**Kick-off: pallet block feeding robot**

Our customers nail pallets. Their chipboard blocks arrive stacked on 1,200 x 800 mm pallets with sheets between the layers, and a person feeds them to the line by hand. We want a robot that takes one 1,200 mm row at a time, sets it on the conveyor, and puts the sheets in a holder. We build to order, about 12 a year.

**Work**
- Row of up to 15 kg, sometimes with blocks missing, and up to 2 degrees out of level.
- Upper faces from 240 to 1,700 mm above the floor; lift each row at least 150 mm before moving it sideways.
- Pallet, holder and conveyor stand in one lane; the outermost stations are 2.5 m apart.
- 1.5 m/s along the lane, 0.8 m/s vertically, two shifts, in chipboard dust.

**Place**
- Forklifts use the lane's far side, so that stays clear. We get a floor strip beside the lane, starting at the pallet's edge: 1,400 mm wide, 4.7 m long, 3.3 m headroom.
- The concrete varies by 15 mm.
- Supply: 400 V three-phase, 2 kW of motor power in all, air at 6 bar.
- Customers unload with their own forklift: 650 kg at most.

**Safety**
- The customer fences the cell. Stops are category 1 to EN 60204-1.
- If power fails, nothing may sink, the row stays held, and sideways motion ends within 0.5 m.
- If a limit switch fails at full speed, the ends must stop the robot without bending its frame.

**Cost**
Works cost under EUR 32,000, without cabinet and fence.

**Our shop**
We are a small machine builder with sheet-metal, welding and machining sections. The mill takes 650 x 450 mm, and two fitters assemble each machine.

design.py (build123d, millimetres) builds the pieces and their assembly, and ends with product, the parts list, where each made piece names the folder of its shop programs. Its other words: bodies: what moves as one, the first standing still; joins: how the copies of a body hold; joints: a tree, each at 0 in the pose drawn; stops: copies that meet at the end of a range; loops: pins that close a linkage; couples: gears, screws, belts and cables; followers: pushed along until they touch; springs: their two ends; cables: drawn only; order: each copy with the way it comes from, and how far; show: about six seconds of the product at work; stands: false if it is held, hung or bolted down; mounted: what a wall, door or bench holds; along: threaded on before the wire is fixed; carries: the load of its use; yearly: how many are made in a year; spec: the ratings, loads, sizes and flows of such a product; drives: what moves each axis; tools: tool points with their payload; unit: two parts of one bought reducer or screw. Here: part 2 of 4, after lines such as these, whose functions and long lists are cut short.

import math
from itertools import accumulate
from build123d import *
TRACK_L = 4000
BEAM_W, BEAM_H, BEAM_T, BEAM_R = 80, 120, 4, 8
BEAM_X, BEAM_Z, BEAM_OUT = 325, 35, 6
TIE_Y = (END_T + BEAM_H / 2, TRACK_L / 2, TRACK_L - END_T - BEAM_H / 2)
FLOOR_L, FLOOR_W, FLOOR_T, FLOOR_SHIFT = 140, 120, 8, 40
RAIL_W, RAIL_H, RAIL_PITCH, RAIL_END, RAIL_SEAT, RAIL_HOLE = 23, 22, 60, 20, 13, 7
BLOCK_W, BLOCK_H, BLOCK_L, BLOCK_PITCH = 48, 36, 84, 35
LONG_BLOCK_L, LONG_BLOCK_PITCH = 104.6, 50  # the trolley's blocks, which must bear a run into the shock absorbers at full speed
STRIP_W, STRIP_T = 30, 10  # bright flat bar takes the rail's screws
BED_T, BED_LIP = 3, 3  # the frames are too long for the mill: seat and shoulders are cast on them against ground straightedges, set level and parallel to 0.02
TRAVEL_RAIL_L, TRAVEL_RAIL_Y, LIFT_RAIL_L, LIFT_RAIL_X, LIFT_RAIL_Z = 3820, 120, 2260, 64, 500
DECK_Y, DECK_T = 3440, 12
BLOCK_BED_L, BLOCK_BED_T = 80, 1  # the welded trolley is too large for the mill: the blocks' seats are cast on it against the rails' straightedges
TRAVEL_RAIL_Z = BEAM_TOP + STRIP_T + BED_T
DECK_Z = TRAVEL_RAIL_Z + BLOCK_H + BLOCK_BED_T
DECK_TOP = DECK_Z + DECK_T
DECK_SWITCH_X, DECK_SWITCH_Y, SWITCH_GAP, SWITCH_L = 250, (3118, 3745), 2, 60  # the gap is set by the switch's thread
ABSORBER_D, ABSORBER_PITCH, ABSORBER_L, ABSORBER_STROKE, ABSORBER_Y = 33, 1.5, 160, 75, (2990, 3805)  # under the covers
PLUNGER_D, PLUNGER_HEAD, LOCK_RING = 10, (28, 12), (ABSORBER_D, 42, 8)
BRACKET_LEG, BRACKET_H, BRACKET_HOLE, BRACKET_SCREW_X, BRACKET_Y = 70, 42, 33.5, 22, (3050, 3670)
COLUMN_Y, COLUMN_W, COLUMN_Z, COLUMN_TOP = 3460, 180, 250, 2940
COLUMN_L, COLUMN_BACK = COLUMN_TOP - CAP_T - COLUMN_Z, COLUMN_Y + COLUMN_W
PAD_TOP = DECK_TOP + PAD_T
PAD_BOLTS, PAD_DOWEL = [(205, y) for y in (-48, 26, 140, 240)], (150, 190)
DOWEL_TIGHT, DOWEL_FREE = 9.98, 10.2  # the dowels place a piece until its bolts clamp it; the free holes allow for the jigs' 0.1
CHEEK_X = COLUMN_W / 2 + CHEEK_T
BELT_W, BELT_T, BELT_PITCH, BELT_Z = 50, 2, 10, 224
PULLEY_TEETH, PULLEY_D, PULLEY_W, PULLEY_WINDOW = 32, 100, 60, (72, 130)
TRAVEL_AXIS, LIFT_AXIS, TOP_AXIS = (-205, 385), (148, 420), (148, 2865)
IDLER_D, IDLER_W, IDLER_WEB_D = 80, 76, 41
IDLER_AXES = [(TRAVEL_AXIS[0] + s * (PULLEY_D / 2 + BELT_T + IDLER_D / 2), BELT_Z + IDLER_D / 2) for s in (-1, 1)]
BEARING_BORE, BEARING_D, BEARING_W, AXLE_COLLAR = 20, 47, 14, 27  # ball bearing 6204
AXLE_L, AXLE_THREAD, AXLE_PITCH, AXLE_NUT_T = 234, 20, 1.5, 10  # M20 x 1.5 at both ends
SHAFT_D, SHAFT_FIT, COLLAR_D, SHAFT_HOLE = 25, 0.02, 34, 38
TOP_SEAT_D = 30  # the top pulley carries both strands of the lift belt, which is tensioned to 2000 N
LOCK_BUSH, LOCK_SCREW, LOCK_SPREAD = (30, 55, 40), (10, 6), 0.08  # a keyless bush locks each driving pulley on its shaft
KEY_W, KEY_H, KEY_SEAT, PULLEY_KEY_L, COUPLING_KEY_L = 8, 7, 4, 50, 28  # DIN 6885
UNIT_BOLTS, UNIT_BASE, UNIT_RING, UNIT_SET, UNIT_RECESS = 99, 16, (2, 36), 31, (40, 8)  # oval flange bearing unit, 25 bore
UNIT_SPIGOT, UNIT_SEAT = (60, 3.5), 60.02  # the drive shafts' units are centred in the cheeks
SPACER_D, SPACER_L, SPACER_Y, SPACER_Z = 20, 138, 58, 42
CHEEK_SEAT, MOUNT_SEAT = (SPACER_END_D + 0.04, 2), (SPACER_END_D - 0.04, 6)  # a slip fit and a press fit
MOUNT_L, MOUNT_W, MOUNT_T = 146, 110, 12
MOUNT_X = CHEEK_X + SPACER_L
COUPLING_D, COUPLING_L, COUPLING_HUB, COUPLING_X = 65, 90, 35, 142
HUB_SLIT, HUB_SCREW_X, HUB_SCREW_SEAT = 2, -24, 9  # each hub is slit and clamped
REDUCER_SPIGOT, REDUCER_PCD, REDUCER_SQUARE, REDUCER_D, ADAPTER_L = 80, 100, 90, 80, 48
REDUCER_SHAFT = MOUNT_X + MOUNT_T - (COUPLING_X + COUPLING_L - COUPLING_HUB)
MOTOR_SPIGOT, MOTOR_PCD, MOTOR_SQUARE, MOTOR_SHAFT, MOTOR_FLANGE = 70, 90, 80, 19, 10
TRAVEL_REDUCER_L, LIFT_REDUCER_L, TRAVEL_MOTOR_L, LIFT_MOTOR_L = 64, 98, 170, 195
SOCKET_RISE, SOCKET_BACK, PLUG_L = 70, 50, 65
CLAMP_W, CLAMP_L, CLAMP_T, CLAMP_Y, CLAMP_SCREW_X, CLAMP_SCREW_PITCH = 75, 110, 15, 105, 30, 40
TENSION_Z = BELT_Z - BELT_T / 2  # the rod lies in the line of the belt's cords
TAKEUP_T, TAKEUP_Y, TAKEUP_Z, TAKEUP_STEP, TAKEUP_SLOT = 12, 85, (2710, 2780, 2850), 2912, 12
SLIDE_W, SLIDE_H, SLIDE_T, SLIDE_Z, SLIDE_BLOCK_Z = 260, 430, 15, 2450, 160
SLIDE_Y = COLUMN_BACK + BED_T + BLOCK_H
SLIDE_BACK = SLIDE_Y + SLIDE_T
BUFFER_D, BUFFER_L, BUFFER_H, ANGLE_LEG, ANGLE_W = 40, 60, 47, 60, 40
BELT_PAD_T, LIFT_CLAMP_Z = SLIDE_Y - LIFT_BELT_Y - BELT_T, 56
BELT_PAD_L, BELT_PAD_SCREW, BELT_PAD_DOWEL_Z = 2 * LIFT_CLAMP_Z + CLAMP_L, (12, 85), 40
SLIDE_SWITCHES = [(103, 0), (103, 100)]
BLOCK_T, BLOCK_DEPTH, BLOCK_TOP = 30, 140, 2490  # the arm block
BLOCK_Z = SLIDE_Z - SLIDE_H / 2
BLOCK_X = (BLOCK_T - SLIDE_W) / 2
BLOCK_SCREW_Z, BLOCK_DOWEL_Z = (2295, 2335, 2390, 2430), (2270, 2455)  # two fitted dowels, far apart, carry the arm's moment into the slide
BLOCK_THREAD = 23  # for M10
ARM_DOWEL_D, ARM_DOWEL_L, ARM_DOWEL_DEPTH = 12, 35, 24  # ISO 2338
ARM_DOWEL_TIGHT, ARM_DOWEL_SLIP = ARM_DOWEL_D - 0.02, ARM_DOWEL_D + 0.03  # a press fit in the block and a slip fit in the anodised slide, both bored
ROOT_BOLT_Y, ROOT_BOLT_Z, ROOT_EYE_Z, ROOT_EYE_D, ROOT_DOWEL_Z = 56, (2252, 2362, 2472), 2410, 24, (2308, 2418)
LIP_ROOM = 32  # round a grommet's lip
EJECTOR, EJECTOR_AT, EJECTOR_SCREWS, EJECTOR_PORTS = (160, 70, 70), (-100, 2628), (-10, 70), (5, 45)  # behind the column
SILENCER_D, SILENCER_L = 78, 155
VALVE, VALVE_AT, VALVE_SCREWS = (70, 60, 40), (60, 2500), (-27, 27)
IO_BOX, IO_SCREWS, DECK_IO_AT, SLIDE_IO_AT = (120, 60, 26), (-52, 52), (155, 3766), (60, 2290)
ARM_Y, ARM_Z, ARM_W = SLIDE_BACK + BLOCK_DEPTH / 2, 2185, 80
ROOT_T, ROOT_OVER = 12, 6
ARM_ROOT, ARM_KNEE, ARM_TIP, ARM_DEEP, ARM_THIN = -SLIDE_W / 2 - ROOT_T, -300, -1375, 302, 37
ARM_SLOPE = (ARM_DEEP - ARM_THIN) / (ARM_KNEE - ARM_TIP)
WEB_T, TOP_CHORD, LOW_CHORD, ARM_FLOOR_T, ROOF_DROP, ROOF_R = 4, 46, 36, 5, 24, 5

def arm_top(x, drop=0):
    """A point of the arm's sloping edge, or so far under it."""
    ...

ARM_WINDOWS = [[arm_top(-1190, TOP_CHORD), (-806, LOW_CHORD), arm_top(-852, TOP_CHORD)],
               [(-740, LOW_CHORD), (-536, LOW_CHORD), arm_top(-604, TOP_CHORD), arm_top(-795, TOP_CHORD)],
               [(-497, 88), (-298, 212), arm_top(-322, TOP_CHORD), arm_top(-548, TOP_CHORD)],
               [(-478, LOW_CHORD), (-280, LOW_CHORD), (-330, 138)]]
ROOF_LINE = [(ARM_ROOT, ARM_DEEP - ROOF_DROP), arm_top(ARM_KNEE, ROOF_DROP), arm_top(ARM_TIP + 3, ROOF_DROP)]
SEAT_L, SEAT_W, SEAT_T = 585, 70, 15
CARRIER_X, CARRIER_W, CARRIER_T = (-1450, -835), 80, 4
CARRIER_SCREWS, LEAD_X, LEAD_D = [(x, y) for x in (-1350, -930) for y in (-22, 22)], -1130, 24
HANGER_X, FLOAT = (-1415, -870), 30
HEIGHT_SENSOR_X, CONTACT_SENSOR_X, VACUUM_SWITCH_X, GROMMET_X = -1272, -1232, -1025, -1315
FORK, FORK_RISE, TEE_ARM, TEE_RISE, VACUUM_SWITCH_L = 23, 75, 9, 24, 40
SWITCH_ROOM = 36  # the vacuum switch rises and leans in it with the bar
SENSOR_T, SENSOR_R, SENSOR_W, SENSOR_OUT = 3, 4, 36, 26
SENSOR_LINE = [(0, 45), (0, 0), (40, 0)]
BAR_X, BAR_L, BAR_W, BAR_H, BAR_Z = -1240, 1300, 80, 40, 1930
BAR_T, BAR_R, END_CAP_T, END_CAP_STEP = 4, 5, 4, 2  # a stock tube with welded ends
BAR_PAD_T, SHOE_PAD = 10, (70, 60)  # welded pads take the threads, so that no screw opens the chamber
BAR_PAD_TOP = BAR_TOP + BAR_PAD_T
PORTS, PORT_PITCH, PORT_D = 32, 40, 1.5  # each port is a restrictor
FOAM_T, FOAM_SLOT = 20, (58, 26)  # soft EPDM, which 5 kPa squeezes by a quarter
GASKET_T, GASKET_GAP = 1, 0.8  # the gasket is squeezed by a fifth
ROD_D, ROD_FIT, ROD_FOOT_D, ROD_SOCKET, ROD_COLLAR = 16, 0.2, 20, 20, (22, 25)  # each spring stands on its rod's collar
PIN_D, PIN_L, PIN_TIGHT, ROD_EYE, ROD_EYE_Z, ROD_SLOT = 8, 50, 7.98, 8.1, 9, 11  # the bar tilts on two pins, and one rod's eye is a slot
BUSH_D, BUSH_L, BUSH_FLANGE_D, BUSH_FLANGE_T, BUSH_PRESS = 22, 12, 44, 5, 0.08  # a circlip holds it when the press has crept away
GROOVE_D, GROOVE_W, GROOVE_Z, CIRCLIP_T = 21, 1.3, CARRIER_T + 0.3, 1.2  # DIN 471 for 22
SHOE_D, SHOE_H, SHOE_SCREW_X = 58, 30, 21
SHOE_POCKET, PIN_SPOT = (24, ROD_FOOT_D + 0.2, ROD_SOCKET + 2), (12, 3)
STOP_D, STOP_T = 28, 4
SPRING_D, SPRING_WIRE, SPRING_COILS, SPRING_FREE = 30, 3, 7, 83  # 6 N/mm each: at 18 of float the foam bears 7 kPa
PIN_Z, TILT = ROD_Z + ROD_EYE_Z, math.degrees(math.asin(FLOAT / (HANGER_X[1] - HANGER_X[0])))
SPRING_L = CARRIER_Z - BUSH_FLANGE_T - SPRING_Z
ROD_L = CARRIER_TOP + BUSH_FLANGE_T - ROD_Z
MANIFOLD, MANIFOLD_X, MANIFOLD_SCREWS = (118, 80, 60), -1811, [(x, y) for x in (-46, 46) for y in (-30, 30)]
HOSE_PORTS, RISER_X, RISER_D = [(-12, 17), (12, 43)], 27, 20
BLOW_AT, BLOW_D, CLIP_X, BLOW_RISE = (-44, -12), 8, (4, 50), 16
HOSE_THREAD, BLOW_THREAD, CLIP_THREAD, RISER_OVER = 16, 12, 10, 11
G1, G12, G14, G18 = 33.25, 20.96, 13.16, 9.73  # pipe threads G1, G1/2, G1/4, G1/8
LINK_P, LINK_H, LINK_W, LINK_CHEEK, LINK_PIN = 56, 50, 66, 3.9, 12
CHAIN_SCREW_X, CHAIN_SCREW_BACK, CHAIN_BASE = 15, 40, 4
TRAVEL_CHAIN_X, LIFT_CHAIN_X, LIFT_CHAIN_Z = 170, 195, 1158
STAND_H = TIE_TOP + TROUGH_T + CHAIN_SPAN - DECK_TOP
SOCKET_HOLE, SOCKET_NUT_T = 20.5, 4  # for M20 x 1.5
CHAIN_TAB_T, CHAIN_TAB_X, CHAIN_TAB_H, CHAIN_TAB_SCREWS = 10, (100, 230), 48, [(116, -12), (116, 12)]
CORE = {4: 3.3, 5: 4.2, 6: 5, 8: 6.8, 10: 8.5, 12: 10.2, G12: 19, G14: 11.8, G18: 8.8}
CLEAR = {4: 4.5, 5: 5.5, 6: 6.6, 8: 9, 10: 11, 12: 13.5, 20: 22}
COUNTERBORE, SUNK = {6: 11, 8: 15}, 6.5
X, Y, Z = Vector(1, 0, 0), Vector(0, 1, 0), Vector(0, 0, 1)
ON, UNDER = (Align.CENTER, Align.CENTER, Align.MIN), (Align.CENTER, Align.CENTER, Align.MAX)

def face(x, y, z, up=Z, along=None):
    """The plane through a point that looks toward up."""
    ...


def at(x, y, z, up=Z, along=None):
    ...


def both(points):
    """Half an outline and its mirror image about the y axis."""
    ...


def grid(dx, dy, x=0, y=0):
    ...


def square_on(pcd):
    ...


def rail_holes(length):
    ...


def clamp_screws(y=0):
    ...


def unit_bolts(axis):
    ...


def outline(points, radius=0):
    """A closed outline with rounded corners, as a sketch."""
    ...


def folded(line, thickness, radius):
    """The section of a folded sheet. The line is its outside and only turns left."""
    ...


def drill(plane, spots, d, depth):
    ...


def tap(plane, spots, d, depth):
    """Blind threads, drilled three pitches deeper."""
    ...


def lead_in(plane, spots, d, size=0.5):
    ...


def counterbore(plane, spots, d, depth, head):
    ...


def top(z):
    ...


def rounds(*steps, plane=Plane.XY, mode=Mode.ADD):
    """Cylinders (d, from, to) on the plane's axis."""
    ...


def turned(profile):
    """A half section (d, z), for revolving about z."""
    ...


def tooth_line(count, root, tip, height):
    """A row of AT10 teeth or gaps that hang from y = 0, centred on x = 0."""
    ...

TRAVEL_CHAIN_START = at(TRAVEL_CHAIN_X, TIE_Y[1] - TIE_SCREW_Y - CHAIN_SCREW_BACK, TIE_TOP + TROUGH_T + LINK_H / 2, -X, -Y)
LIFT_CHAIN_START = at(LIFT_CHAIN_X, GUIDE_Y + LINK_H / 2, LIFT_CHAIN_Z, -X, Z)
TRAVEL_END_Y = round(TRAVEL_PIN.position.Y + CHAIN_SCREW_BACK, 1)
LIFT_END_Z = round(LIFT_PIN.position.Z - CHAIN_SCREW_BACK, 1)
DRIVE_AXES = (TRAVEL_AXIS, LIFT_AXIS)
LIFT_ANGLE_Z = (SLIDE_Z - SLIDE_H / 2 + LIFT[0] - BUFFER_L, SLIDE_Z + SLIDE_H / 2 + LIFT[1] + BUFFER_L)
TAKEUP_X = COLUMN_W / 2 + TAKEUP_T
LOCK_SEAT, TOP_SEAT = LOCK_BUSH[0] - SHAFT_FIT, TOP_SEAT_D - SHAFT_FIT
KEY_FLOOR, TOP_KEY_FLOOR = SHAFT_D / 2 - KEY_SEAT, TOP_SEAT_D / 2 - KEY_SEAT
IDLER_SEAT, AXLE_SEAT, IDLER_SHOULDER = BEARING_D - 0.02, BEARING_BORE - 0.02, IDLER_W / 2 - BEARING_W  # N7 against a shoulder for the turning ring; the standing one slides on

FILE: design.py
IDLER_BORE = [(IDLER_WEB_D, IDLER_SHOULDER), (IDLER_SEAT, IDLER_SHOULDER), (IDLER_SEAT, IDLER_W / 2 - 1), (IDLER_SEAT + 2, IDLER_W / 2)]
IDLER_RIM = [(IDLER_D - 2, IDLER_W / 2), (IDLER_D, IDLER_W / 2 - 1)]
AXLE_END = [(AXLE_COLLAR, IDLER_SHOULDER), (AXLE_SEAT, IDLER_SHOULDER), (AXLE_SEAT, AXLE_L / 2 - 1), (AXLE_SEAT - 2, AXLE_L / 2)]
ROD_THREAD = 22


def make_idler():
    half = IDLER_BORE + IDLER_RIM
    with BuildPart() as part:
        revolve(turned(half + [(d, -z) for d, z in reversed(half)]), Axis.Z)
    return part.part


def make_idler_axle():
    half = [*AXLE_END, (0, AXLE_L / 2)]
    with BuildPart() as part:
        revolve(turned(half + [(d, -z) for d, z in reversed(half)]), Axis.Z)
    return part.part


MOUNT_BORE, MOUNT_CORNER = REDUCER_SPIGOT + 0.02, 10


def make_reducer_mount():
    with BuildPart() as part:
        with BuildSketch():
            RectangleRounded(MOUNT_L, MOUNT_W, MOUNT_CORNER)
        extrude(amount=MOUNT_T)
        drill(top(MOUNT_T), [(0, 0)], MOUNT_BORE, MOUNT_T)  # H7 for the reducer's 80 spigot
        lead_in(top(MOUNT_T), [(0, 0)], MOUNT_BORE)
        drill(top(MOUNT_T), square_on(REDUCER_PCD), CLEAR[6], MOUNT_T)
        drill(top(MOUNT_T), grid(SPACER_Y, SPACER_Z), CLEAR[8], MOUNT_T)
        drill(face(0, 0, 0, -Z), grid(SPACER_Y, SPACER_Z), *MOUNT_SEAT)
        lead_in(face(0, 0, 0, -Z), grid(SPACER_Y, SPACER_Z), MOUNT_SEAT[0])
    return part.part


# ---------------------------------------------------------------- slide and arm
SLIDE_BLOCKS = grid(LIFT_RAIL_X, SLIDE_BLOCK_Z)
SLIDE_BLOCK_SCREWS = [p for x, z in SLIDE_BLOCKS for p in grid(BLOCK_PITCH / 2, BLOCK_PITCH / 2, x, z)]
LIFT_CLAMP_SCREWS = clamp_screws(-LIFT_CLAMP_Z) + clamp_screws(LIFT_CLAMP_Z)
BELT_PAD_SCREWS, BELT_PAD_DOWELS = grid(*BELT_PAD_SCREW), [(0, s * BELT_PAD_DOWEL_Z) for s in (-1, 1)]
SLIDE_TAB_SCREWS = [(x, LIFT_END_Z + z - SLIDE_Z) for x, z in CHAIN_TAB_SCREWS]
SLIDE_ARM_DOWELS = [(BLOCK_X, z - SLIDE_Z) for z in BLOCK_DOWEL_Z]


def on_slide(points):
    """Places (x, height) as the slide plate's own sketch sees them."""
    return [(x, z - SLIDE_Z) for x, z in points]


def make_slide_plate():
    rear = face(0, 0, 0, -Z, X)

    def behind(points):
        return [(x, -y) for x, y in points]

    with BuildPart() as part:
        with BuildSketch():
            RectangleRounded(SLIDE_W, SLIDE_H, 2)
        extrude(amount=SLIDE_T)
        counterbore(rear, behind(SLIDE_BLOCK_SCREWS), 6, SLIDE_T, SUNK)
        drill(top(SLIDE_T), SLIDE_TAB_SCREWS, 6, SLIDE_T)
        drill(top(SLIDE_T), BELT_PAD_SCREWS, CLEAR[8], SLIDE_T)
        drill(top(SLIDE_T), BELT_PAD_DOWELS, DOWEL_TIGHT, SLIDE_T)
        lead_in(rear, behind(BELT_PAD_DOWELS), DOWEL_TIGHT)
        drill(top(SLIDE_T), on_slide([(BLOCK_X, z) for z in BLOCK_SCREW_Z]), CLEAR[10], SLIDE_T)
        drill(top(SLIDE_T), SLIDE_ARM_DOWELS, ARM_DOWEL_SLIP, SLIDE_T)
        lead_in(rear, behind(SLIDE_ARM_DOWELS), ARM_DOWEL_SLIP)
        drill(top(SLIDE_T), SLIDE_SWITCHES, 12, SLIDE_T)  # M12 x 1
        drill(top(SLIDE_T), on_slide([(EJECTOR_AT[0] + s, EJECTOR_AT[1]) for s in EJECTOR_SCREWS]), 6, SLIDE_T)
        drill(top(SLIDE_T), on_slide([(VALVE_AT[0] + s, VALVE_AT[1]) for s in VALVE_SCREWS] + [(SLIDE_IO_AT[0] + s, SLIDE_IO_AT[1]) for s in IO_SCREWS]), 5, SLIDE_T)
    return part.part


ROOT_BOLTS = [(s * ROOT_BOLT_Y, z) for z in ROOT_BOLT_Z for s in (-1, 1)]
ROOT_DOWELS = [(ROOT_BOLT_Y, z) for z in ROOT_DOWEL_Z]


def make_arm_block():
    root, edge = face(0, -BLOCK_Z, BLOCK_T), face(-BLOCK_DEPTH / 2, -BLOCK_Z, BLOCK_T / 2, -X, Y)
    with BuildPart() as part:
        with BuildSketch():
            RectangleRounded(BLOCK_DEPTH, BLOCK_TOP - BLOCK_Z, 2, align=(Align.CENTER, Align.MIN))
        extrude(amount=BLOCK_T)
        drill(root, ROOT_BOLTS, 10, BLOCK_T)
        drill(root, ROOT_DOWELS, DOWEL_TIGHT, BLOCK_T)
        lead_in(face(0, -BLOCK_Z, 0, -Z, -X), [(-y, z) for y, z in ROOT_DOWELS], DOWEL_TIGHT)
        drill(root, [(0, ROOT_EYE_Z)], LIP_ROOM, BLOCK_T)
        tap(edge, [(z, 0) for z in BLOCK_SCREW_Z], 10, BLOCK_THREAD)
        drill(edge, [(z, 0) for z in BLOCK_DOWEL_Z], ARM_DOWEL_TIGHT, ARM_DOWEL_DEPTH)
        lead_in(edge, [(z, 0) for z in BLOCK_DOWEL_Z], ARM_DOWEL_TIGHT)
    return part.part


def make_belt_pad():
    """It clamps the belt's ends with screws of its own, and the slide is screwed to it."""
    with BuildPart() as part:
        with BuildSketch():
            RectangleRounded(CLAMP_W, BELT_PAD_L, 3)
        extrude(amount=BELT_PAD_T)
        counterbore(top(BELT_PAD_T), LIFT_CLAMP_SCREWS, 6, BELT_PAD_T, SUNK)
        drill(top(BELT_PAD_T), BELT_PAD_SCREWS, 8, BELT_PAD_T)
        drill(top(BELT_PAD_T), BELT_PAD_DOWELS, DOWEL_FREE, BELT_PAD_T)
        lead_in(top(BELT_PAD_T), BELT_PAD_DOWELS, DOWEL_FREE)
    return part.part


def make_chain_tab():
    with BuildPart() as part:
        with BuildSketch():
            with Locations((sum(CHAIN_TAB_X) / 2, 0)):
                RectangleRounded(CHAIN_TAB_X[1] - CHAIN_TAB_X[0], CHAIN_TAB_H, 6)
        extrude(amount=CHAIN_TAB_T)
        drill(top(CHAIN_TAB_T), CHAIN_TAB_SCREWS, CLEAR[6], CHAIN_TAB_T)
        drill(top(CHAIN_TAB_T), [(LIFT_CHAIN_X + s * CHAIN_SCREW_X, 0) for s in (-1, 1)], 6, CHAIN_TAB_T)
    return part.part


def make_arm_root():
    holes = face(0, -ARM_Z, ROOT_T)
    with BuildPart() as part:
        with BuildSketch():
            with Locations((0, ARM_DEEP / 2)):
                RectangleRounded(BLOCK_DEPTH, ARM_DEEP + 2 * ROOT_OVER, 12)
        extrude(amount=ROOT_T)
        drill(holes, ROOT_BOLTS, CLEAR[10], ROOT_T)
        drill(holes, ROOT_DOWELS, DOWEL_FREE, ROOT_T)
        lead_in(holes, ROOT_DOWELS, DOWEL_FREE)
        drill(holes, [(0, ROOT_EYE_Z)], ROOT_EYE_D, ROOT_T)
    return part.part


def make_arm_web():
    with BuildPart() as part:
        with BuildSketch():
            Polygon((ARM_TIP, 0), (ARM_ROOT, 0), (ARM_ROOT, ARM_DEEP), arm_top(ARM_KNEE), arm_top(ARM_TIP), align=None)
            for window in ARM_WINDOWS:
                add(outline(window, 4), mode=Mode.SUBTRACT)
        extrude(amount=WEB_T)
    return part.part


def make_arm_floor():
    with BuildPart() as part:
        with BuildSketch():
            with Locations((ARM_TIP, 0)):
                Rectangle(ARM_ROOT - ARM_TIP, ARM_W - 2 * WEB_T, align=(Align.MIN, Align.CENTER))
        extrude(amount=ARM_FLOOR_T)
        drill(top(ARM_FLOOR_T), [(HANGER_X[1], 0)], STOP_D + 8, ARM_FLOOR_T)
        drill(top(ARM_FLOOR_T), [(LEAD_X, 0)], LEAD_D, ARM_FLOOR_T)
    return part.part


def make_arm_roof():
    with BuildPart() as part:
        extrude(folded(ROOF_LINE, WEB_T, ROOF_R), ARM_W - 2 * WEB_T, dir=Z)
        drill(face(*arm_top(HANGER_X[1], ROOF_DROP), ARM_W / 2 - WEB_T, Vector(-ARM_SLOPE, 1).normalized(), Z), [(0, 0)], STOP_D + 6, WEB_T + 1)
    return part.part


def make_carrier_seat():
    with BuildPart() as part:
        with BuildSketch():
            with Locations((ARM_TIP + SEAT_L / 2, 0)):
                RectangleRounded(SEAT_L, SEAT_W, 8)
        extrude(amount=SEAT_T)
        drill(top(SEAT_T), [(HANGER_X[1], 0)], BUSH_FLANGE_D + 2, SEAT_T)
        drill(top(SEAT_T), [(LEAD_X, 0)], LIP_ROOM, SEAT_T)
        drill(top(SEAT_T), CARRIER_SCREWS, 8, SEAT_T)
    return part.part


# ---------------------------------------------------------------- gripper
SENSOR_SCREWS, SENSOR_SCREW_Z, GROMMET_Z, GROMMET_D = (-9, 9), 32, 55, 14


def make_carrier():
    roof, floor, front = (face(*p, -CARRIER_X[0], up, Z) for p, up in (((0, CARRIER_W), Y), ((0, 0), -Y), ((-CARRIER_W / 2, 0), -X)))
    with BuildPart() as part:
        with BuildSketch():
            with Locations((0, CARRIER_W / 2)):
                RectangleRounded(CARRIER_W, CARRIER_W, 5)
                RectangleRounded(CARRIER_W - 2 * CARRIER_T, CARRIER_W - 2 * CARRIER_T, 1, mode=Mode.SUBTRACT)
        extrude(amount=CARRIER_X[1] - CARRIER_X[0])
        for wall in (roof, floor):
            drill(wall, [(x, 0) for x in HANGER_X], BUSH_D, CARRIER_T)
            lead_in(wall, [(x, 0) for x in HANGER_X], BUSH_D)
        drill(roof, CARRIER_SCREWS, CLEAR[8], CARRIER_T)
        drill(roof, [(LEAD_X, 0)], LEAD_D, CARRIER_T)
        drill(floor, CARRIER_SCREWS, 16, CARRIER_T)
        drill(floor, [(CONTACT_SENSOR_X, 0)], 12, CARRIER_T)  # M12 x 1
        drill(floor, [(VACUUM_SWITCH_X, 0)], SWITCH_ROOM, CARRIER_T)
        drill(front, [(HEIGHT_SENSOR_X + s, SENSOR_SCREW_Z) for s in SENSOR_SCREWS], 4, CARRIER_T)
        drill(front, [(GROMMET_X, GROMMET_Z)], GROMMET_D, CARRIER_T)
    return part.part


def make_sensor_bracket():
    with BuildPart() as part:
        extrude(folded(SENSOR_LINE, SENSOR_T, SENSOR_R), SENSOR_W, dir=Z)
        drill(face(0, SENSOR_SCREW_Z, SENSOR_W / 2, -X, Z), [(s, 0) for s in SENSOR_SCREWS], CLEAR[4], SENSOR_T)
        drill(face(SENSOR_OUT, 0, SENSOR_W / 2, -Y), [(0, 0)], 12, SENSOR_T)  # M12 x 1
    return part.part


BUSH_SHANK = BUSH_D + BUSH_PRESS
BUSH_OUTSIDE = [(BUSH_FLANGE_D - 1, -BUSH_FLANGE_T), (BUSH_FLANGE_D, 0.5 - BUSH_FLANGE_T), (BUSH_FLANGE_D, 0), (BUSH_SHANK, 0), (BUSH_SHANK, BUSH_L - 1), (BUSH_SHANK - 1, BUSH_L)]
BUSH_BORE = [(ROD_D + 1, BUSH_L), (ROD_D, BUSH_L - 0.5), (ROD_D, 0.5 - BUSH_FLANGE_T), (ROD_D + 1, -BUSH_FLANGE_T)]


def make_hanger_bush():
    with BuildPart() as part:
        revolve(turned(BUSH_OUTSIDE + BUSH_BORE), Axis.Z)
        with BuildSketch(top(GROOVE_Z)):
            Circle(BUSH_FLANGE_D / 2)
            Circle(GROOVE_D / 2, mode=Mode.SUBTRACT)
        extrude(amount=GROOVE_W, mode=Mode.SUBTRACT)
    return part.part


ROD_SHOULDER = ROD_COLLAR[1] + SPRING_L - FLOAT
ROD_FOOT = [(ROD_FOOT_D - 1.04, 0), (ROD_FOOT_D - 0.04, 0.5), (ROD_FOOT_D - 0.04, ROD_COLLAR[0]), (SPRING_D, ROD_COLLAR[0])]
ROD_SHANK = [(SPRING_D, ROD_COLLAR[1]), (ROD_FOOT_D, ROD_COLLAR[1]), (ROD_FOOT_D, ROD_SHOULDER), (ROD_D - ROD_FIT, ROD_SHOULDER), (ROD_D - ROD_FIT, ROD_L - 1), (ROD_D - ROD_FIT - 2, ROD_L)]


def hanger_rod(eye):
    with BuildPart() as part:
        revolve(turned([(0, 0), *ROD_FOOT, *ROD_SHANK, (0, ROD_L)]), Axis.Z)
        tap(top(ROD_L), [(0, 0)], 8, ROD_THREAD)
        extrude(face(0, 0, ROD_EYE_Z, Y) * eye, ROD_FOOT_D, both=True, mode=Mode.SUBTRACT)
    return part.part


def make_hanger_rod():
    return hanger_rod(Circle(ROD_EYE / 2))


def make_slotted_rod():
    return hanger_rod(SlotOverall(ROD_SLOT, ROD_EYE))


def make_hanger_spring():
    with BuildPart() as part:
        rounds((SPRING_D, 0, SPRING_L))
        drill(top(SPRING_L), [(0, 0)], SPRING_D - 2 * SPRING_WIRE, SPRING_L)
    return part.part


SHOE_OUTSIDE = [(SHOE_D - 1, 0), (SHOE_D, 0.5), (SHOE_D, SHOE_H - 1), (SHOE_D - 2, SHOE_H)]
SHOE_SCREWS, SHOE_SCREW_HEAD = both([(SHOE_SCREW_X, 0)]), 9


def make_hanger_shoe():
    pin = face(0, -SHOE_D / 2, PIN_Z - BAR_PAD_TOP, -Y)
    with BuildPart() as part:
        revolve(turned([(0, 0), *SHOE_OUTSIDE, (0, SHOE_H)]), Axis.Z)
        with BuildSketch(top(SHOE_H)):
            SlotOverall(*SHOE_POCKET[:2])
        extrude(amount=-SHOE_POCKET[2], mode=Mode.SUBTRACT)
        counterbore(top(SHOE_H), SHOE_SCREWS, 6, SHOE_H, SHOE_SCREW_HEAD)
        drill(pin, [(0, 0)], *PIN_SPOT)
        drill(pin, [(0, 0)], PIN_TIGHT, SHOE_D)
        lead_in(pin.offset(-PIN_SPOT[1]), [(0, 0)], PIN_TIGHT)
    return part.part


RISERS = [(RISER_X, y) for y, z in HOSE_PORTS]


def make_vacuum_bar():
    roof, manifold = face(0, BAR_H, -BAR_X, Y, Z), face(0, BAR_H, MANIFOLD_X - BAR_X, Y, Z)
    with BuildPart() as part:
        with BuildSketch():
            with Locations((0, BAR_H / 2)):
                RectangleRounded(BAR_W, BAR_H, BAR_R)
                RectangleRounded(BAR_W - 2 * BAR_T, BAR_H - 2 * BAR_T, BAR_R - BAR_T, mode=Mode.SUBTRACT)
        extrude(amount=BAR_L / 2, both=True)
        drill(face(0, 0, 0, -Y, Z), [((k - (PORTS - 1) / 2) * PORT_PITCH, 0) for k in range(PORTS)], PORT_D, BAR_T)
        drill(roof, [(VACUUM_SWITCH_X + s * FORK, 0) for s in (-1, 1)], G18, BAR_T)
        drill(manifold, RISERS, RISER_D, BAR_T)
        drill(manifold, [BLOW_AT], BLOW_D, BAR_T)
    return part.part


def make_end_cap():
    with BuildPart() as part:
        with BuildSketch():
            RectangleRounded(BAR_W - 2 * END_CAP_STEP, BAR_H - 2 * END_CAP_STEP, BAR_R - END_CAP_STEP)
        extrude(amount=END_CAP_T)
    return part.part


def make_shoe_pad():
    with BuildPart() as part:
        with BuildSketch():
            RectangleRounded(*SHOE_PAD, 8)
        extrude(amount=BAR_PAD_T)
        drill(top(BAR_PAD_T), SHOE_SCREWS, 6, BAR_PAD_T)
    return part.part


def manifold_face(thick, screw):
    with BuildPart() as part:
        with BuildSketch():
            RectangleRounded(MANIFOLD[0], MANIFOLD[1] - 4, 3)
            with Locations((RISER_X, 0)):
                SlotCenterToCenter(RISERS[1][1] - RISERS[0][1], RISER_D, rotation=90, mode=Mode.SUBTRACT)
        extrude(amount=thick)
        drill(top(thick), MANIFOLD_SCREWS, screw, thick)
        drill(top(thick), [BLOW_AT], BLOW_D, thick)
    return part.part


def make_manifold_pad():
    return manifold_face(BAR_PAD_T, 6)


def make_foam_pad():
    with BuildPart() as part:
        with BuildSketch():
            RectangleRounded(BAR_L, BAR_W, 2)
            with GridLocations(PORT_PITCH, 0, PORTS, 1):
                SlotOverall(*FOAM_SLOT, rotation=90, mode=Mode.SUBTRACT)
        extrude(amount=FOAM_T)
    return part.part


def make_manifold():
    length, width, height = MANIFOLD
    with BuildPart() as part:
        with BuildSketch():
            RectangleRounded(length, width, 3)
        extrude(amount=height)
        drill(top(height), MANIFOLD_SCREWS, CLEAR[6], height)
        drill(top(height), [BLOW_AT], BLOW_D, height)
        tap(top(height), [BLOW_AT], G14, BLOW_THREAD)
        tap(top(height), [(x, BLOW_AT[1]) for x in CLIP_X], 5, CLIP_THREAD)
        for y, z in HOSE_PORTS:
            drill(face(RISER_X, y, 0, -Z), [(0, 0)], RISER_D, z + RISER_OVER)
            drill(face(length / 2, y, z, X), [(0, 0)], CORE[G12], length / 2 - RISER_X)
            drill(face(length / 2, y, z, X), [(0, 0)], G12, HOSE_THREAD)
    return part.part


def make_manifold_gasket():
    return manifold_face(GASKET_T, CLEAR[6])


# ---------------------------------------------------------------- bought: fasteners
HEAD = {5: (8.5, 4), 6: (10, 5), 8: (13, 6), 10: (16, 8)}
HEXAGON = {10: (16, 6.4, 8.4), 12: (18, 7.5, 10.8), 20: (30, 12.5, 18)}
WASHER = {10: (10.5, 20, 2), 12: (13, 24, 2.5), 20: (21, 37, 3)}


def hexagon(flats, a, b, mode=Mode.ADD):
    with BuildSketch(top(a), mode=Mode.PRIVATE) as sketch:
        RegularPolygon(flats / 2, 6, major_radius=False)
    extrude(sketch.sketch, b - a, dir=Z, mode=mode)


def make_cap_screw(d, length):
    with BuildPart() as part:
        rounds((d, -length, 0), (HEAD[d][0], 0, d))
        hexagon(HEAD[d][1], 0.45 * d, d, Mode.SUBTRACT)
    return part.part


def make_button_screw(d, length):
    across, high, key = {4: (7.6, 2.2, 2.5), 6: (10.5, 3.3, 4), 8: (14, 4.4, 5)}[d]
    with BuildPart() as part:
        revolve(turned([(0, -length), (d, -length), (d, 0), (across, 0), (across, 0.15 * high), (0.9 * across, 0.4 * high), (0.48 * across, high), (0, high)]), Axis.Z)
        hexagon(key, 0.4 * high, high, Mode.SUBTRACT)
    return part.part


def make_hex_bolt(d, length):
    with BuildPart() as part:
        rounds((d, -length, 0))
        hexagon(HEXAGON[d][0], 0, HEXAGON[d][1])
    return part.part


def make_nut(d, high=None):
    high = high or HEXAGON[d][2]
    with BuildPart() as part:
        hexagon(HEXAGON[d][0], 0, high)
        drill(top(high), [(0, 0)], d, high)
    return part.part


def make_socket_nut():
    with BuildPart() as part:
        hexagon(24, 0, SOCKET_NUT_T)
        drill(top(SOCKET_NUT_T), [(0, 0)], 20, SOCKET_NUT_T)
    return part.part


def make_circlip():
    with BuildPart() as part:
        with BuildSketch():
            Circle(GROOVE_D / 2 + 2.8)
            with Locations((GROOVE_D / 2 + 1.7, 0)):
                RectangleRounded(5, 13, 2)
            Circle(GROOVE_D / 2, mode=Mode.SUBTRACT)
            Rectangle(GROOVE_D, 3, align=(Align.MIN, Align.CENTER), mode=Mode.SUBTRACT)
        extrude(amount=CIRCLIP_T)
        drill(top(CIRCLIP_T), [(GROOVE_D / 2 + 1.7, y) for y in (-4, 4)], 2, CIRCLIP_T)
    return part.part


def make_ring(bore, d, high):
    with BuildPart() as part:
        rounds((d, 0, high))
        drill(top(high), [(0, 0)], bore, high)
    return part.part


def make_rod(d, length):
    with BuildPart() as part:
        rounds((d, -length, 0))
    return part.part


def make_dowel(d, length):
    with BuildPart() as part:
        rounds((d, 0, length))
        chamfer(part.edges().filter_by(GeomType.CIRCLE), d / 10)
    return part.part


def make_key(length):
    with BuildPart() as part:
        with BuildSketch():
            SlotOverall(length, KEY_W)
        extrude(amount=KEY_H)
    return part.part


def make_anchor():
    with BuildPart() as part:  # its length in the concrete is left off
        rounds((12, -FLOOR_T, 22), (24, 0, 2.5))
        hexagon(18, 2.5, 13.3)
    return part.part


def make_tube_plug():
    with BuildPart() as part:
        with BuildSketch():
            RectangleRounded(BEAM_W, BEAM_H, BEAM_R)
        extrude(amount=4)
        with BuildSketch():
            RectangleRounded(BEAM_W - 2 * BEAM_T, BEAM_H - 2 * BEAM_T, BEAM_R - BEAM_T)
            RectangleRounded(BEAM_W - 2 * BEAM_T - 6, BEAM_H - 2 * BEAM_T - 6, 2, mode=Mode.SUBTRACT)
        extrude(amount=-20)
    return part.part


# ---------------------------------------------------------------- bought: guides and drives, their insides
def rail_section(play=0):
    wide, waist = RAIL_W / 2 + play, RAIL_W / 2 - 3 + play
    return outline(both([(wide, 0), (wide, 7 + play), (waist, 10 + play), (waist, 13 - play), (wide, 16 - play), (wide, RAIL_H + play)]))


def make_rail(length):
    with BuildPart() as part:
        extrude(rail_section(), length, dir=Z)
        for d, depth in ((RAIL_HOLE, RAIL_H), (COUNTERBORE[6], RAIL_H - RAIL_SEAT)):
            drill(face(0, RAIL_H, 0, Y, Z), [(s, 0) for s in rail_holes(length)], d, depth)
    return part.part

def make_rail_bed(length):
    with BuildPart() as part:
        with BuildSketch():
            with Locations((0, -BED_T)):
                Rectangle(STRIP_W, BED_T + BED_LIP, align=(Align.CENTER, Align.MIN))
            Rectangle(RAIL_W, BED_LIP, align=(Align.CENTER, Align.MIN), mode=Mode.SUBTRACT)
        extrude(amount=length)
        drill(face(0, 0, 0, Y, Z), [(s, 0) for s in rail_holes(length)], RAIL_HOLE, BED_T)
    return part.part


def make_block_bed():
    with BuildPart() as part:
        Box(BLOCK_W, BLOCK_BED_L, BLOCK_BED_T, align=UNDER)
        drill(top(0), grid(BLOCK_PITCH / 2, LONG_BLOCK_PITCH / 2), CLEAR[6], BLOCK_BED_T)
    return part.part


def make_guide_block(length, pitch):
    with BuildPart() as part:
        with Locations((0, BLOCK_H, 0)):
            Box(BLOCK_W, BLOCK_H - 5.5, length - 26, align=(Align.CENTER, Align.MAX, Align.CENTER))
        with Locations((0, BLOCK_H - 1, 0)):  # end caps and wipers
            Box(BLOCK_W - 1, BLOCK_H - 6.5, length, align=(Align.CENTER, Align.MAX, Align.CENTER))
        extrude(rail_section(0.03), length, both=True, mode=Mode.SUBTRACT)
        drill(face(0, BLOCK_H, 0, Y), grid(BLOCK_PITCH / 2, pitch / 2), 6, 10)
    return part.part


def make_buffer():
    with BuildPart() as part:
        rounds((BUFFER_D, 0, BUFFER_L))
        fillet(part.edges().sort_by(Axis.Z)[-1], 5)
        rounds((8, -10, 0))
    return part.part


def make_shock_absorber():
    with BuildPart() as part:
        rounds((ABSORBER_D, -ABSORBER_L, 0))
        chamfer(part.edges().filter_by(GeomType.CIRCLE), 1)
        rounds((PLUNGER_D + 0.06, -10, 0), (20, -ABSORBER_STROKE - 25, -10), mode=Mode.SUBTRACT)
    return part.part


def make_absorber_plunger():
    with BuildPart() as part:
        rounds((19.94, -20, -10), (PLUNGER_D, -10, ABSORBER_STROKE), (PLUNGER_HEAD[0], ABSORBER_STROKE, ABSORBER_STROKE + PLUNGER_HEAD[1]))
    return part.part


def make_lock_ring():
    bore, d, high = LOCK_RING
    with BuildPart() as part:
        rounds((d, 0, high))
        drill(top(high), [(0, 0)], bore, high)
        with PolarLocations(d / 2, 4, 45):
            Box(4, 5, high, align=ON, mode=Mode.SUBTRACT)
    return part.part


TRAVEL_BELT_L = TRACK_L - 2 * CLAMP_Y + CLAMP_L


def make_travel_belt():
    teeth = tooth_line(TRAVEL_BELT_L // BELT_PITCH, 7.2, 5, 2.4)
    with BuildPart() as part:
        extrude(outline([(-TRAVEL_BELT_L / 2, BELT_T), (-TRAVEL_BELT_L / 2, 0), *teeth, (TRAVEL_BELT_L / 2, 0), (TRAVEL_BELT_L / 2, BELT_T)]), BELT_W / 2, both=True)
    return part.part


def make_travel_belt_loop():
    """The bight of the travel belt that rolls along with the trolley, without its teeth."""
    (y, z), low, span = TRAVEL_AXIS, IDLER_AXES[0][1], IDLER_AXES[1][0] - IDLER_AXES[0][0]
    with BuildPart() as part:
        with BuildSketch():
            with Locations((y, z)):
                Circle(PULLEY_D / 2 + BELT_T)
            with Locations((y, low)):
                Rectangle(PULLEY_D + 2 * BELT_T, z - low, align=(Align.CENTER, Align.MIN))
                Rectangle(span - 6, low - BELT_Z, align=(Align.CENTER, Align.MAX))
            with Locations(*IDLER_AXES):
                Circle(IDLER_D / 2, mode=Mode.SUBTRACT)
            add(inside_of_loop(), mode=Mode.SUBTRACT)
        extrude(amount=BELT_W / 2, both=True)
    return part.part


def inside_of_loop():
    (y, z), low, span = TRAVEL_AXIS, IDLER_AXES[0][1], IDLER_AXES[1][0] - IDLER_AXES[0][0]
    with BuildSketch(mode=Mode.PRIVATE) as sketch:
        with Locations((y, low)):
            Rectangle(PULLEY_D, z - low, align=(Align.CENTER, Align.MIN))
            Rectangle(span, IDLER_D, align=(Align.CENTER, Align.MAX))
        with Locations(*IDLER_AXES):
            Circle(IDLER_D / 2 + BELT_T, mode=Mode.SUBTRACT)
        with Locations((y, z)):
            Circle(PULLEY_D / 2)
    return sketch.sketch


def make_lift_belt():
    """Its two ends butt between the clamp plates; without its teeth."""
    with BuildPart() as part:
        with BuildSketch():
            SlotCenterToCenter(TOP_AXIS[1] - LIFT_AXIS[1], PULLEY_D + 2 * BELT_T, rotation=90)
            SlotCenterToCenter(TOP_AXIS[1] - LIFT_AXIS[1], PULLEY_D, rotation=90, mode=Mode.SUBTRACT)
        extrude(amount=BELT_W / 2, both=True)
    return part.part


def keyed_bore(d):
    with BuildSketch(mode=Mode.PRIVATE) as sketch:
        Circle(d / 2)
        Rectangle(KEY_W + 0.02, d / 2 - KEY_SEAT + KEY_H + 0.3, align=(Align.CENTER, Align.MIN))
    return sketch.sketch


def toothed_pulley():
    with BuildPart() as part:
        with BuildSketch():
            Circle(PULLEY_D / 2)
            with PolarLocations(PULLEY_D / 2, PULLEY_TEETH):
                Trapezoid(9.6, 4.8, 65, rotation=90, mode=Mode.SUBTRACT)
        extrude(amount=PULLEY_W / 2, both=True)
        rounds((PULLEY_D + 7, -PULLEY_W / 2, -BELT_W / 2 - 1), (PULLEY_D + 7, BELT_W / 2 + 1, PULLEY_W / 2))
    return part.part


def make_pulley():
    blank = toothed_pulley()
    with BuildPart() as part:
        add(blank)
        drill(face(0, 0, -PULLEY_W / 2, -Z), [(0, 0)], LOCK_BUSH[0] + 0.2, PULLEY_W)
        drill(face(0, 0, -PULLEY_W / 2, -Z), [(0, 0)], LOCK_BUSH[1], LOCK_BUSH[2] + LOCK_SCREW[1])
    return part.part


def make_top_pulley():
    blank = toothed_pulley()
    with BuildPart() as part:
        add(blank)
        extrude(keyed_bore(TOP_SEAT_D), PULLEY_W, both=True, mode=Mode.SUBTRACT)
    return part.part


def make_locking_bush():
    """Drawn tight, with the heads of its six screws."""
    bore, d, length = LOCK_BUSH
    with BuildPart() as part:
        rounds((d + LOCK_SPREAD, -length, 0))
        drill(top(0), [(0, 0)], LOCK_SEAT, length)
        with BuildSketch():
            with PolarLocations((bore + d) / 4, 6):
                Circle(LOCK_SCREW[0] / 2)
                RegularPolygon(2.5, 6, major_radius=False, mode=Mode.SUBTRACT)
        extrude(amount=LOCK_SCREW[1])
    return part.part


def make_bearing_unit():
    with BuildPart() as part:
        with BuildSketch():
            add(outline(both([(15, -UNIT_BOLTS / 2 - 15), (38, 0), (15, UNIT_BOLTS / 2 + 15)]), 14))
        extrude(amount=UNIT_BASE)
        rounds((66, 0, 26))
        rounds((34.1, 0, 26), (UNIT_RECESS[0], 0, UNIT_RECESS[1]), (44.1, 9.97, 22.03), mode=Mode.SUBTRACT)
        drill(top(UNIT_BASE), unit_bolts((0, 0)), 11.5, UNIT_BASE)
    return part.part


def make_drive_bearing_unit():
    housing = make_bearing_unit()
    with BuildPart() as part:
        add(housing)
        rounds((UNIT_SPIGOT[0] - 0.02, -UNIT_SPIGOT[1], 0))
        rounds((UNIT_RECESS[0], -UNIT_SPIGOT[1], 0), mode=Mode.SUBTRACT)
    return part.part


def make_bearing_insert():
    with BuildPart() as part:
        rounds((34, *UNIT_RING), (44, 10, 22))
        drill(top(UNIT_RING[1]), [(0, 0)], SHAFT_D, UNIT_RING[1])
        drill(face(17, 0, UNIT_SET, X), [(0, 0)], 6, 8)
    return part.part


HUB_Z = (COUPLING_HUB / 2, COUPLING_L - COUPLING_HUB / 2)


def make_coupling():
    with BuildPart() as part:
        rounds((COUPLING_D, 0, COUPLING_HUB), (COUPLING_D - 3, 0, COUPLING_L), (COUPLING_D, COUPLING_L - COUPLING_HUB, COUPLING_L))
        for z in HUB_Z:
            extrude(top(z) * keyed_bore(SHAFT_D), COUPLING_HUB / 2, both=True, mode=Mode.SUBTRACT)
            with Locations((0, 0, z)):
                Box(COUPLING_D, HUB_SLIT, COUPLING_HUB, align=(Align.MAX, Align.CENTER, Align.CENTER), mode=Mode.SUBTRACT)
            rounds((8, -COUPLING_D / 2, 0), (CLEAR[8], 0, HUB_SCREW_SEAT), (COUNTERBORE[8], HUB_SCREW_SEAT, COUPLING_D / 2), plane=face(HUB_SCREW_X, 0, z, Y), mode=Mode.SUBTRACT)
    return part.part


def make_reducer(length):
    with BuildPart() as part:
        with BuildSketch():
            RectangleRounded(REDUCER_SQUARE, REDUCER_SQUARE, 8)
        extrude(amount=10)
        rounds((REDUCER_SPIGOT, -4, 0), (REDUCER_D, 10, length))
        rounds((SHAFT_D + 0.06, -4, 10), (60.6, 9.95, 30.05), (16.06, 30, length), (24.6, 39.95, 46.05), mode=Mode.SUBTRACT)
        drill(top(10), square_on(REDUCER_PCD), 6, 10)
    return part.part


def make_reducer_output():
    with BuildPart() as part:
        rounds((SHAFT_D - SHAFT_FIT, -REDUCER_SHAFT, 10), (60, 10, 30))
        with BuildSketch(face(0, KEY_FLOOR, COUPLING_HUB / 2 - REDUCER_SHAFT, Y, Z)):
            SlotOverall(COUPLING_KEY_L, KEY_W)
        extrude(amount=KEY_H)
    return part.part


def make_reducer_input(length):
    with BuildPart() as part:
        rounds((16, 30.5, length + 2), (24, 40, 46), (40, length + 2, length + ADAPTER_L - 8))
        drill(top(length + ADAPTER_L - 8), [(0, 0)], MOTOR_SHAFT, 33)
        drill(face(20, 0, length + ADAPTER_L / 2, X), [(0, 0)], 6, 14)
    return part.part


def make_reducer_adapter():
    with BuildPart() as part:
        with BuildSketch():
            RectangleRounded(REDUCER_SQUARE, REDUCER_SQUARE, 8)
        extrude(amount=ADAPTER_L)
        rounds((50, 0, ADAPTER_L), (MOTOR_SPIGOT + 0.02, ADAPTER_L - 4, ADAPTER_L), mode=Mode.SUBTRACT)
        drill(top(ADAPTER_L), square_on(MOTOR_PCD), 6, 14)
        drill(face(REDUCER_SQUARE / 2, 0, ADAPTER_L / 2, X), [(0, 0)], 10, 24)
    return part.part


def make_motor(length):
    with BuildPart() as part:
        with BuildSketch():
            RectangleRounded(MOTOR_SQUARE, MOTOR_SQUARE, 6)
        extrude(amount=MOTOR_FLANGE)
        with BuildSketch():
            Rectangle(MOTOR_SQUARE, MOTOR_SQUARE)
            with Locations(*grid(MOTOR_SQUARE / 2, MOTOR_SQUARE / 2)):
                RectangleRounded(31, 31, 8, mode=Mode.SUBTRACT)
        extrude(amount=length - 30)
        rounds((MOTOR_SPIGOT, -3, 0), (76, length - 30, length))
        rounds((24, 0, SOCKET_RISE), plane=face(0, 0, length - 30, Y))
        rounds((26, length - SOCKET_BACK, length - 15), (23, length - SOCKET_BACK - 10, length - 15), plane=face(0, SOCKET_RISE, 0))
        rounds((MOTOR_SHAFT + 0.06, -3, 20), (44.6, 19.95, 90.05), mode=Mode.SUBTRACT)
        drill(top(MOTOR_FLANGE), square_on(MOTOR_PCD), CLEAR[6], MOTOR_FLANGE)
    return part.part


def make_motor_rotor():
    with BuildPart() as part:
        rounds((MOTOR_SHAFT, -40, 20), (44, 20, 90))
    return part.part


def make_motor_plug():
    with BuildPart() as part:
        rounds((28, 0, 20), (25, 20, PLUG_L - 14), (18, 20, PLUG_L))
        rounds((23, 0, 11), mode=Mode.SUBTRACT)
    return part.part


# ---------------------------------------------------------------- bought: energy chain; the stops inside its joints are left off
LINK_R, LINK_IN, LINK_OUT = LINK_H / 2 - 0.2, LINK_W / 2 - 8, LINK_W / 2 - LINK_CHEEK


def link_cheeks(pins, length, outer):
    """A pair of side plates, round at their pins: the outer ones have the eyes, the inner ones the pins."""
    with BuildSketch(mode=Mode.PRIVATE) as plate:
        Rectangle(length, 2 * LINK_R, align=(Align.MIN, Align.CENTER))
        with Locations(*[(x, 0) for x in pins]):
            Circle(LINK_R)
            if outer:
                Circle(LINK_PIN / 2 + 0.15, mode=Mode.SUBTRACT)
    for s in (-1, 1):
        extrude(top(s * (LINK_OUT if outer else LINK_IN)) * plate.sketch, LINK_CHEEK, dir=Z * s)
        for x in pins if not outer else ():
            rounds((LINK_PIN, LINK_IN, LINK_W / 2), plane=face(x, 0, 0, Z * s))


def make_chain_link(outer):
    with BuildPart() as part:
        link_cheeks((0, LINK_P), LINK_P, outer)
        with Locations(*[(LINK_P / 2, s * (LINK_H / 2 - 5), 0) for s in (-1, 1)]):
            Box(18, 5, 2 * (LINK_OUT if outer else LINK_IN))
    return part.part


def make_chain_end(outer):
    with BuildPart() as part:
        link_cheeks((0,), CHAIN_SCREW_BACK + 14, outer)
        with Locations((CHAIN_SCREW_BACK, (CHAIN_BASE - LINK_H) / 2, 0)):
            Box(28, CHAIN_BASE, LINK_W if outer else 2 * (LINK_IN + LINK_CHEEK))
        with BuildSketch(face(CHAIN_SCREW_BACK + 9, -12, 0, Y)):  # the comb to which the leads are tied; the ties are left off
            Rectangle(5, 2 * (LINK_OUT if outer else LINK_IN), align=(Align.MIN, Align.CENTER))
            with GridLocations(0, 11.5, 1, 4):
                Rectangle(17, 6, align=(Align.MIN, Align.CENTER))
        extrude(amount=-4)
        drill(face(CHAIN_SCREW_BACK, -LINK_H / 2, 0, -Y), [(0, -CHAIN_SCREW_X), (0, CHAIN_SCREW_X)], CLEAR[6], CHAIN_BASE)
    return part.part


# ---------------------------------------------------------------- bought: sensors, plugs and air
AT_WALL = (Align.CENTER, Align.MIN, Align.CENTER)
IO_PORTS = [(x, y) for y in (-14, 14) for x in (-36, -12, 12, 36)]
IO_PORT_TOP, SPIGOT_L = IO_BOX[2] + 22, 22


def make_switch():
    with BuildPart() as part:
        rounds((12, 0, SWITCH_L - 5), (9, 0, SWITCH_L))
    return part.part


def make_panel_socket(d, coding):
    """A plug enters only the socket that has its size and its key."""
    with BuildPart() as part:
        rounds((20, -12, 0), (d, 0, 30))
        hexagon(26, 0, 5)
        with BuildSketch(top(30)):
            Circle(d / 2 - 2.5)
            with PolarLocations(d / 2 - 2.5, 1, coding):
                Rectangle(4, 2.5, mode=Mode.SUBTRACT)
        extrude(amount=-14, mode=Mode.SUBTRACT)
    return part.part


def make_air_bulkhead():
    with BuildPart() as part:
        rounds((20, -12, 0))
        hexagon(26, 0, 22)
        drill(top(22), [(0, 0)], 12, 18)  # tube 12
        drill(top(22), [(0, 0)], 10, 34)
    return part.part


LUG_T, LUG_L, LUG_RISE = 1, 24, 3.5


def make_earth_lug():
    with BuildPart() as part:
        rounds((12, 0, LUG_T))
        Box(LUG_L - 8, 6, LUG_T, align=(Align.MIN, Align.CENTER, Align.MIN))
        rounds((6.4, 10, LUG_L), plane=face(0, 0, LUG_RISE, X))
        drill(top(LUG_T), [(0, 0)], 6.4, LUG_T)
    return part.part


def make_io_box():
    with BuildPart() as part:
        with BuildSketch():
            RectangleRounded(*IO_BOX[:2], 6)
        extrude(amount=IO_BOX[2])
        with Locations(*IO_PORTS):
            Cylinder(7, IO_PORT_TOP, align=ON)
        drill(top(IO_BOX[2]), [(s, 0) for s in IO_SCREWS], CLEAR[5], IO_BOX[2])
    return part.part


def make_ejector():
    length, high, deep = EJECTOR
    with BuildPart() as part:
        Box(length, deep, high, align=AT_WALL)
        chamfer(part.edges().filter_by(Axis.X), 5)
        for x in EJECTOR_PORTS:
            rounds((28, 0, high / 2 + SPIGOT_L), plane=face(x, deep / 2, 0))
        rounds((18, 0, SPIGOT_L), plane=face(length / 2, deep / 2, 0, X))
        drill(face(-length / 2, deep / 2, 0, -X), [(0, 0)], G1, 18)
        drill(face(0, deep, 0, Y), [(s, 0) for s in EJECTOR_SCREWS], CLEAR[6], deep)
    return part.part


def make_silencer():
    with BuildPart() as part:
        rounds((SILENCER_D, 10, SILENCER_L))
        fillet(part.edges().filter_by(GeomType.CIRCLE), 5)
        rounds((G1, -16, 0), (44, 0, 10))
        rounds((25, -16, 15), (SILENCER_D - 10, 15, SILENCER_L - 5), mode=Mode.SUBTRACT)
    return part.part


def make_valve():
    wide, high, deep = VALVE
    with BuildPart() as part:
        Box(wide, deep, high, align=AT_WALL)
        rounds((18, 0, SPIGOT_L), plane=face(wide / 2, deep / 2, 0, X))
        for s in (-1, 1):
            rounds((18, 0, high / 2 + SPIGOT_L), plane=face(s * 14, deep / 2, 0))
        rounds((14, 0, SPIGOT_L), plane=face(0, deep, 0, Y))
        drill(face(0, deep, 0, Y), [(s, 0) for s in VALVE_SCREWS], CLEAR[5], deep)
    return part.part


def make_hose_union():
    with BuildPart() as part:
        rounds((G12, -12, 0), (22, 0, 10), (28, 10, 32))
        hexagon(24, 0, 7)
        drill(top(32), [(0, 0)], 13, 44)
    return part.part


def make_elbow():
    with BuildPart() as part:
        rounds((G14, -9, 0), (19, 0, BLOW_RISE + 10))
        rounds((18, 0, 24), plane=face(0, 0, BLOW_RISE, X))
        rounds((BLOW_D, -9, BLOW_RISE + 5), mode=Mode.SUBTRACT)
        rounds((7, 0, 24), plane=face(0, 0, BLOW_RISE, X), mode=Mode.SUBTRACT)
    return part.part


def make_tube_clip():
    with BuildPart() as part:
        rounds((5, -8, 0), (11, 0, BLOW_RISE))
        rounds((20, -6, 6), plane=face(0, 0, BLOW_RISE, X))
        rounds((12.4, -6, 6), plane=face(0, 0, BLOW_RISE, X), mode=Mode.SUBTRACT)
    return part.part


def make_fork_elbow():
    branch = face(0, 0, FORK_RISE, X)
    with BuildPart() as part:
        rounds((G18, -7, 0), (14, 0, FORK_RISE + 8))
        fillet(part.edges().sort_by(Axis.Z)[-1], 1.5)
        hexagon(17, 0, 6)
        rounds((13, 0, FORK - TEE_ARM), plane=branch)
        rounds((6, -7, FORK_RISE + 3), mode=Mode.SUBTRACT)
        rounds((10, 0, FORK - TEE_ARM), plane=branch, mode=Mode.SUBTRACT)
    return part.part


def make_fork_tee():
    run = face(0, 0, 0, X)
    with BuildPart() as part:
        rounds((13, -TEE_ARM + 0.5, TEE_ARM - 0.5), (10, 3 - FORK, FORK - 3), plane=run)
        rounds((15, 0, TEE_RISE))
        rounds((6, -FORK, FORK), plane=run, mode=Mode.SUBTRACT)
        rounds((5, 0, TEE_RISE), (10, TEE_RISE - 15, TEE_RISE), mode=Mode.SUBTRACT)
    return part.part


def make_vacuum_switch():
    with BuildPart() as part:
        rounds((10, -14, 0), (16, 0, VACUUM_SWITCH_L - 5), (9, 0, VACUUM_SWITCH_L))
    return part.part


def make_grommet(d, wall):
    with BuildPart() as part:
        rounds((d, -wall, 0), (d + 6, 0, 2), (d + 2, -wall - 2, -wall))
        drill(top(2), [(0, 0)], d - 6, wall + 4)
    return part.part


SLOPE_WAY = Vector(1, 0, ARM_SLOPE).normalized()
TIE_LOW, TIE_HIGH = TOP_CHORD * SLOPE_WAY.X, 10


def make_cable_tie():
    with BuildPart() as part:
        with BuildSketch():
            with Locations((0, (TIE_HIGH - TIE_LOW) / 2)):
                RectangleRounded(ARM_W + 2.4, TIE_LOW + TIE_HIGH + 2.4, 1.2)
                Rectangle(ARM_W, TIE_LOW + TIE_HIGH, mode=Mode.SUBTRACT)
            with Locations((0, -TIE_LOW - 4)):
                Rectangle(12, 7)
        extrude(amount=4, both=True)
    return part.part


# ---------------------------------------------------------------- where each copy lies
HALF_TURN = Pos(0, TRACK_L, 0) * Rot(0, 0, 180)
SIDES = (1, -1)


def and_opposite(*places):
    """These places, and the same at the track's opposite corner."""
    return [*places, *[HALF_TURN * p for p in places]]


def spots(place, points, z=0, up=Z):
    return [place * at(x, y, z, up) for x, y in points]


def on_axis(x, axis, up=X, along=None):
    return at(x, COLUMN_Y + axis[0], axis[1], up, along)


def behind_slide(points, out=0):
    return [at(x, SLIDE_BACK + out, z, Y) for x, z in points]


FEET = [(s, y) for s in SIDES for y in TIE_Y]
DECK, SLIDE = at(0, DECK_Y, DECK_Z), at(0, SLIDE_BACK, SLIDE_Z, -Y)
SHAFTS = [on_axis(0, a) for a in (TRAVEL_AXIS, LIFT_AXIS, TOP_AXIS)]
UNITS = [on_axis(s * x, a, X * s, way) for a, x, way in ((TRAVEL_AXIS, CHEEK_X, -Y), (LIFT_AXIS, CHEEK_X, Y), (TOP_AXIS, TAKEUP_X, Y)) for s in SIDES]
REDUCERS = [on_axis(MOUNT_X + MOUNT_T, a) for a in DRIVE_AXES]
ADAPTERS = [p * Pos(0, 0, n) for p, n in zip(REDUCERS, (TRAVEL_REDUCER_L, LIFT_REDUCER_L))]
MOTORS = [p * Pos(0, 0, ADAPTER_L) for p in ADAPTERS]
PLUGS = [p * at(0, SOCKET_RISE, n - SOCKET_BACK, -Z) for p, n in zip(MOTORS, (TRAVEL_MOTOR_L, LIFT_MOTOR_L))]
IDLER_BEARINGS = [on_axis(s * IDLER_SHOULDER, a, X * s) for a in IDLER_AXES for s in SIDES]
TRAVEL_RAILS = [at(s * BEAM_X, TRAVEL_RAIL_Y + TRAVEL_RAIL_L, TRAVEL_RAIL_Z, -Y) for s in SIDES]
LIFT_RAILS = [at(s * LIFT_RAIL_X, SLIDE_Y - BLOCK_H, LIFT_RAIL_Z) for s in SIDES]
ANGLES = [at(x * LIFT_RAIL_X, COLUMN_BACK, z, X * s, Z * -s) for z, s in zip(LIFT_ANGLE_Z, SIDES) for x in SIDES]
BRACKETS = [at(x * BEAM_X, y, DECK_TOP, X * s, Y * s) for y, s in zip(BRACKET_Y, SIDES) for x in SIDES]
ABSORBERS = [at(x * BEAM_X, y, DECK_TOP + BRACKET_H, Y * -s) for y, s in zip(ABSORBER_Y, SIDES) for x in SIDES]
COUPLINGS = [on_axis(COUPLING_X, a) for a in DRIVE_AXES]
BELT_PAD = at(0, SLIDE_Y - BELT_PAD_T, SLIDE_Z, Y)
CHAIN_TAB = at(0, SLIDE_BACK + CHAIN_TAB_T, LIFT_END_Z, -Y)
TENSION_BLOCKS = and_opposite(at(0, CLAMP_Y, BELT_Z))
TENSION_SEATS = and_opposite(at(0, 0, TENSION_Z, -Y))
TAKEUP_SEATS = [at(s * TAKEUP_X, COLUMN_Y + TAKEUP_Y, z, X * s) for s in SIDES for z in TAKEUP_Z]
IDLER_SEATS = [on_axis(s * CHEEK_X, a, X * s) for a in IDLER_AXES for s in SIDES]
PAD_SEATS = spots(at(0, COLUMN_Y, PAD_TOP), both(PAD_BOLTS))
CHAIN_ENDS = [TRAVEL_CHAIN_START * Rot(0, 180, 0), LIFT_CHAIN_START * Rot(0, 180, 0),
              at(TRAVEL_CHAIN_X, TRAVEL_END_Y - CHAIN_SCREW_BACK, DECK_TOP + STAND_H + LINK_H / 2, X), at(LIFT_CHAIN_X, SLIDE_BACK + CHAIN_TAB_T + LINK_H / 2, LIFT_END_Z + CHAIN_SCREW_BACK, X, -Z)]
IO_BOXES = [at(*DECK_IO_AT, DECK_TOP), *behind_slide([SLIDE_IO_AT])]
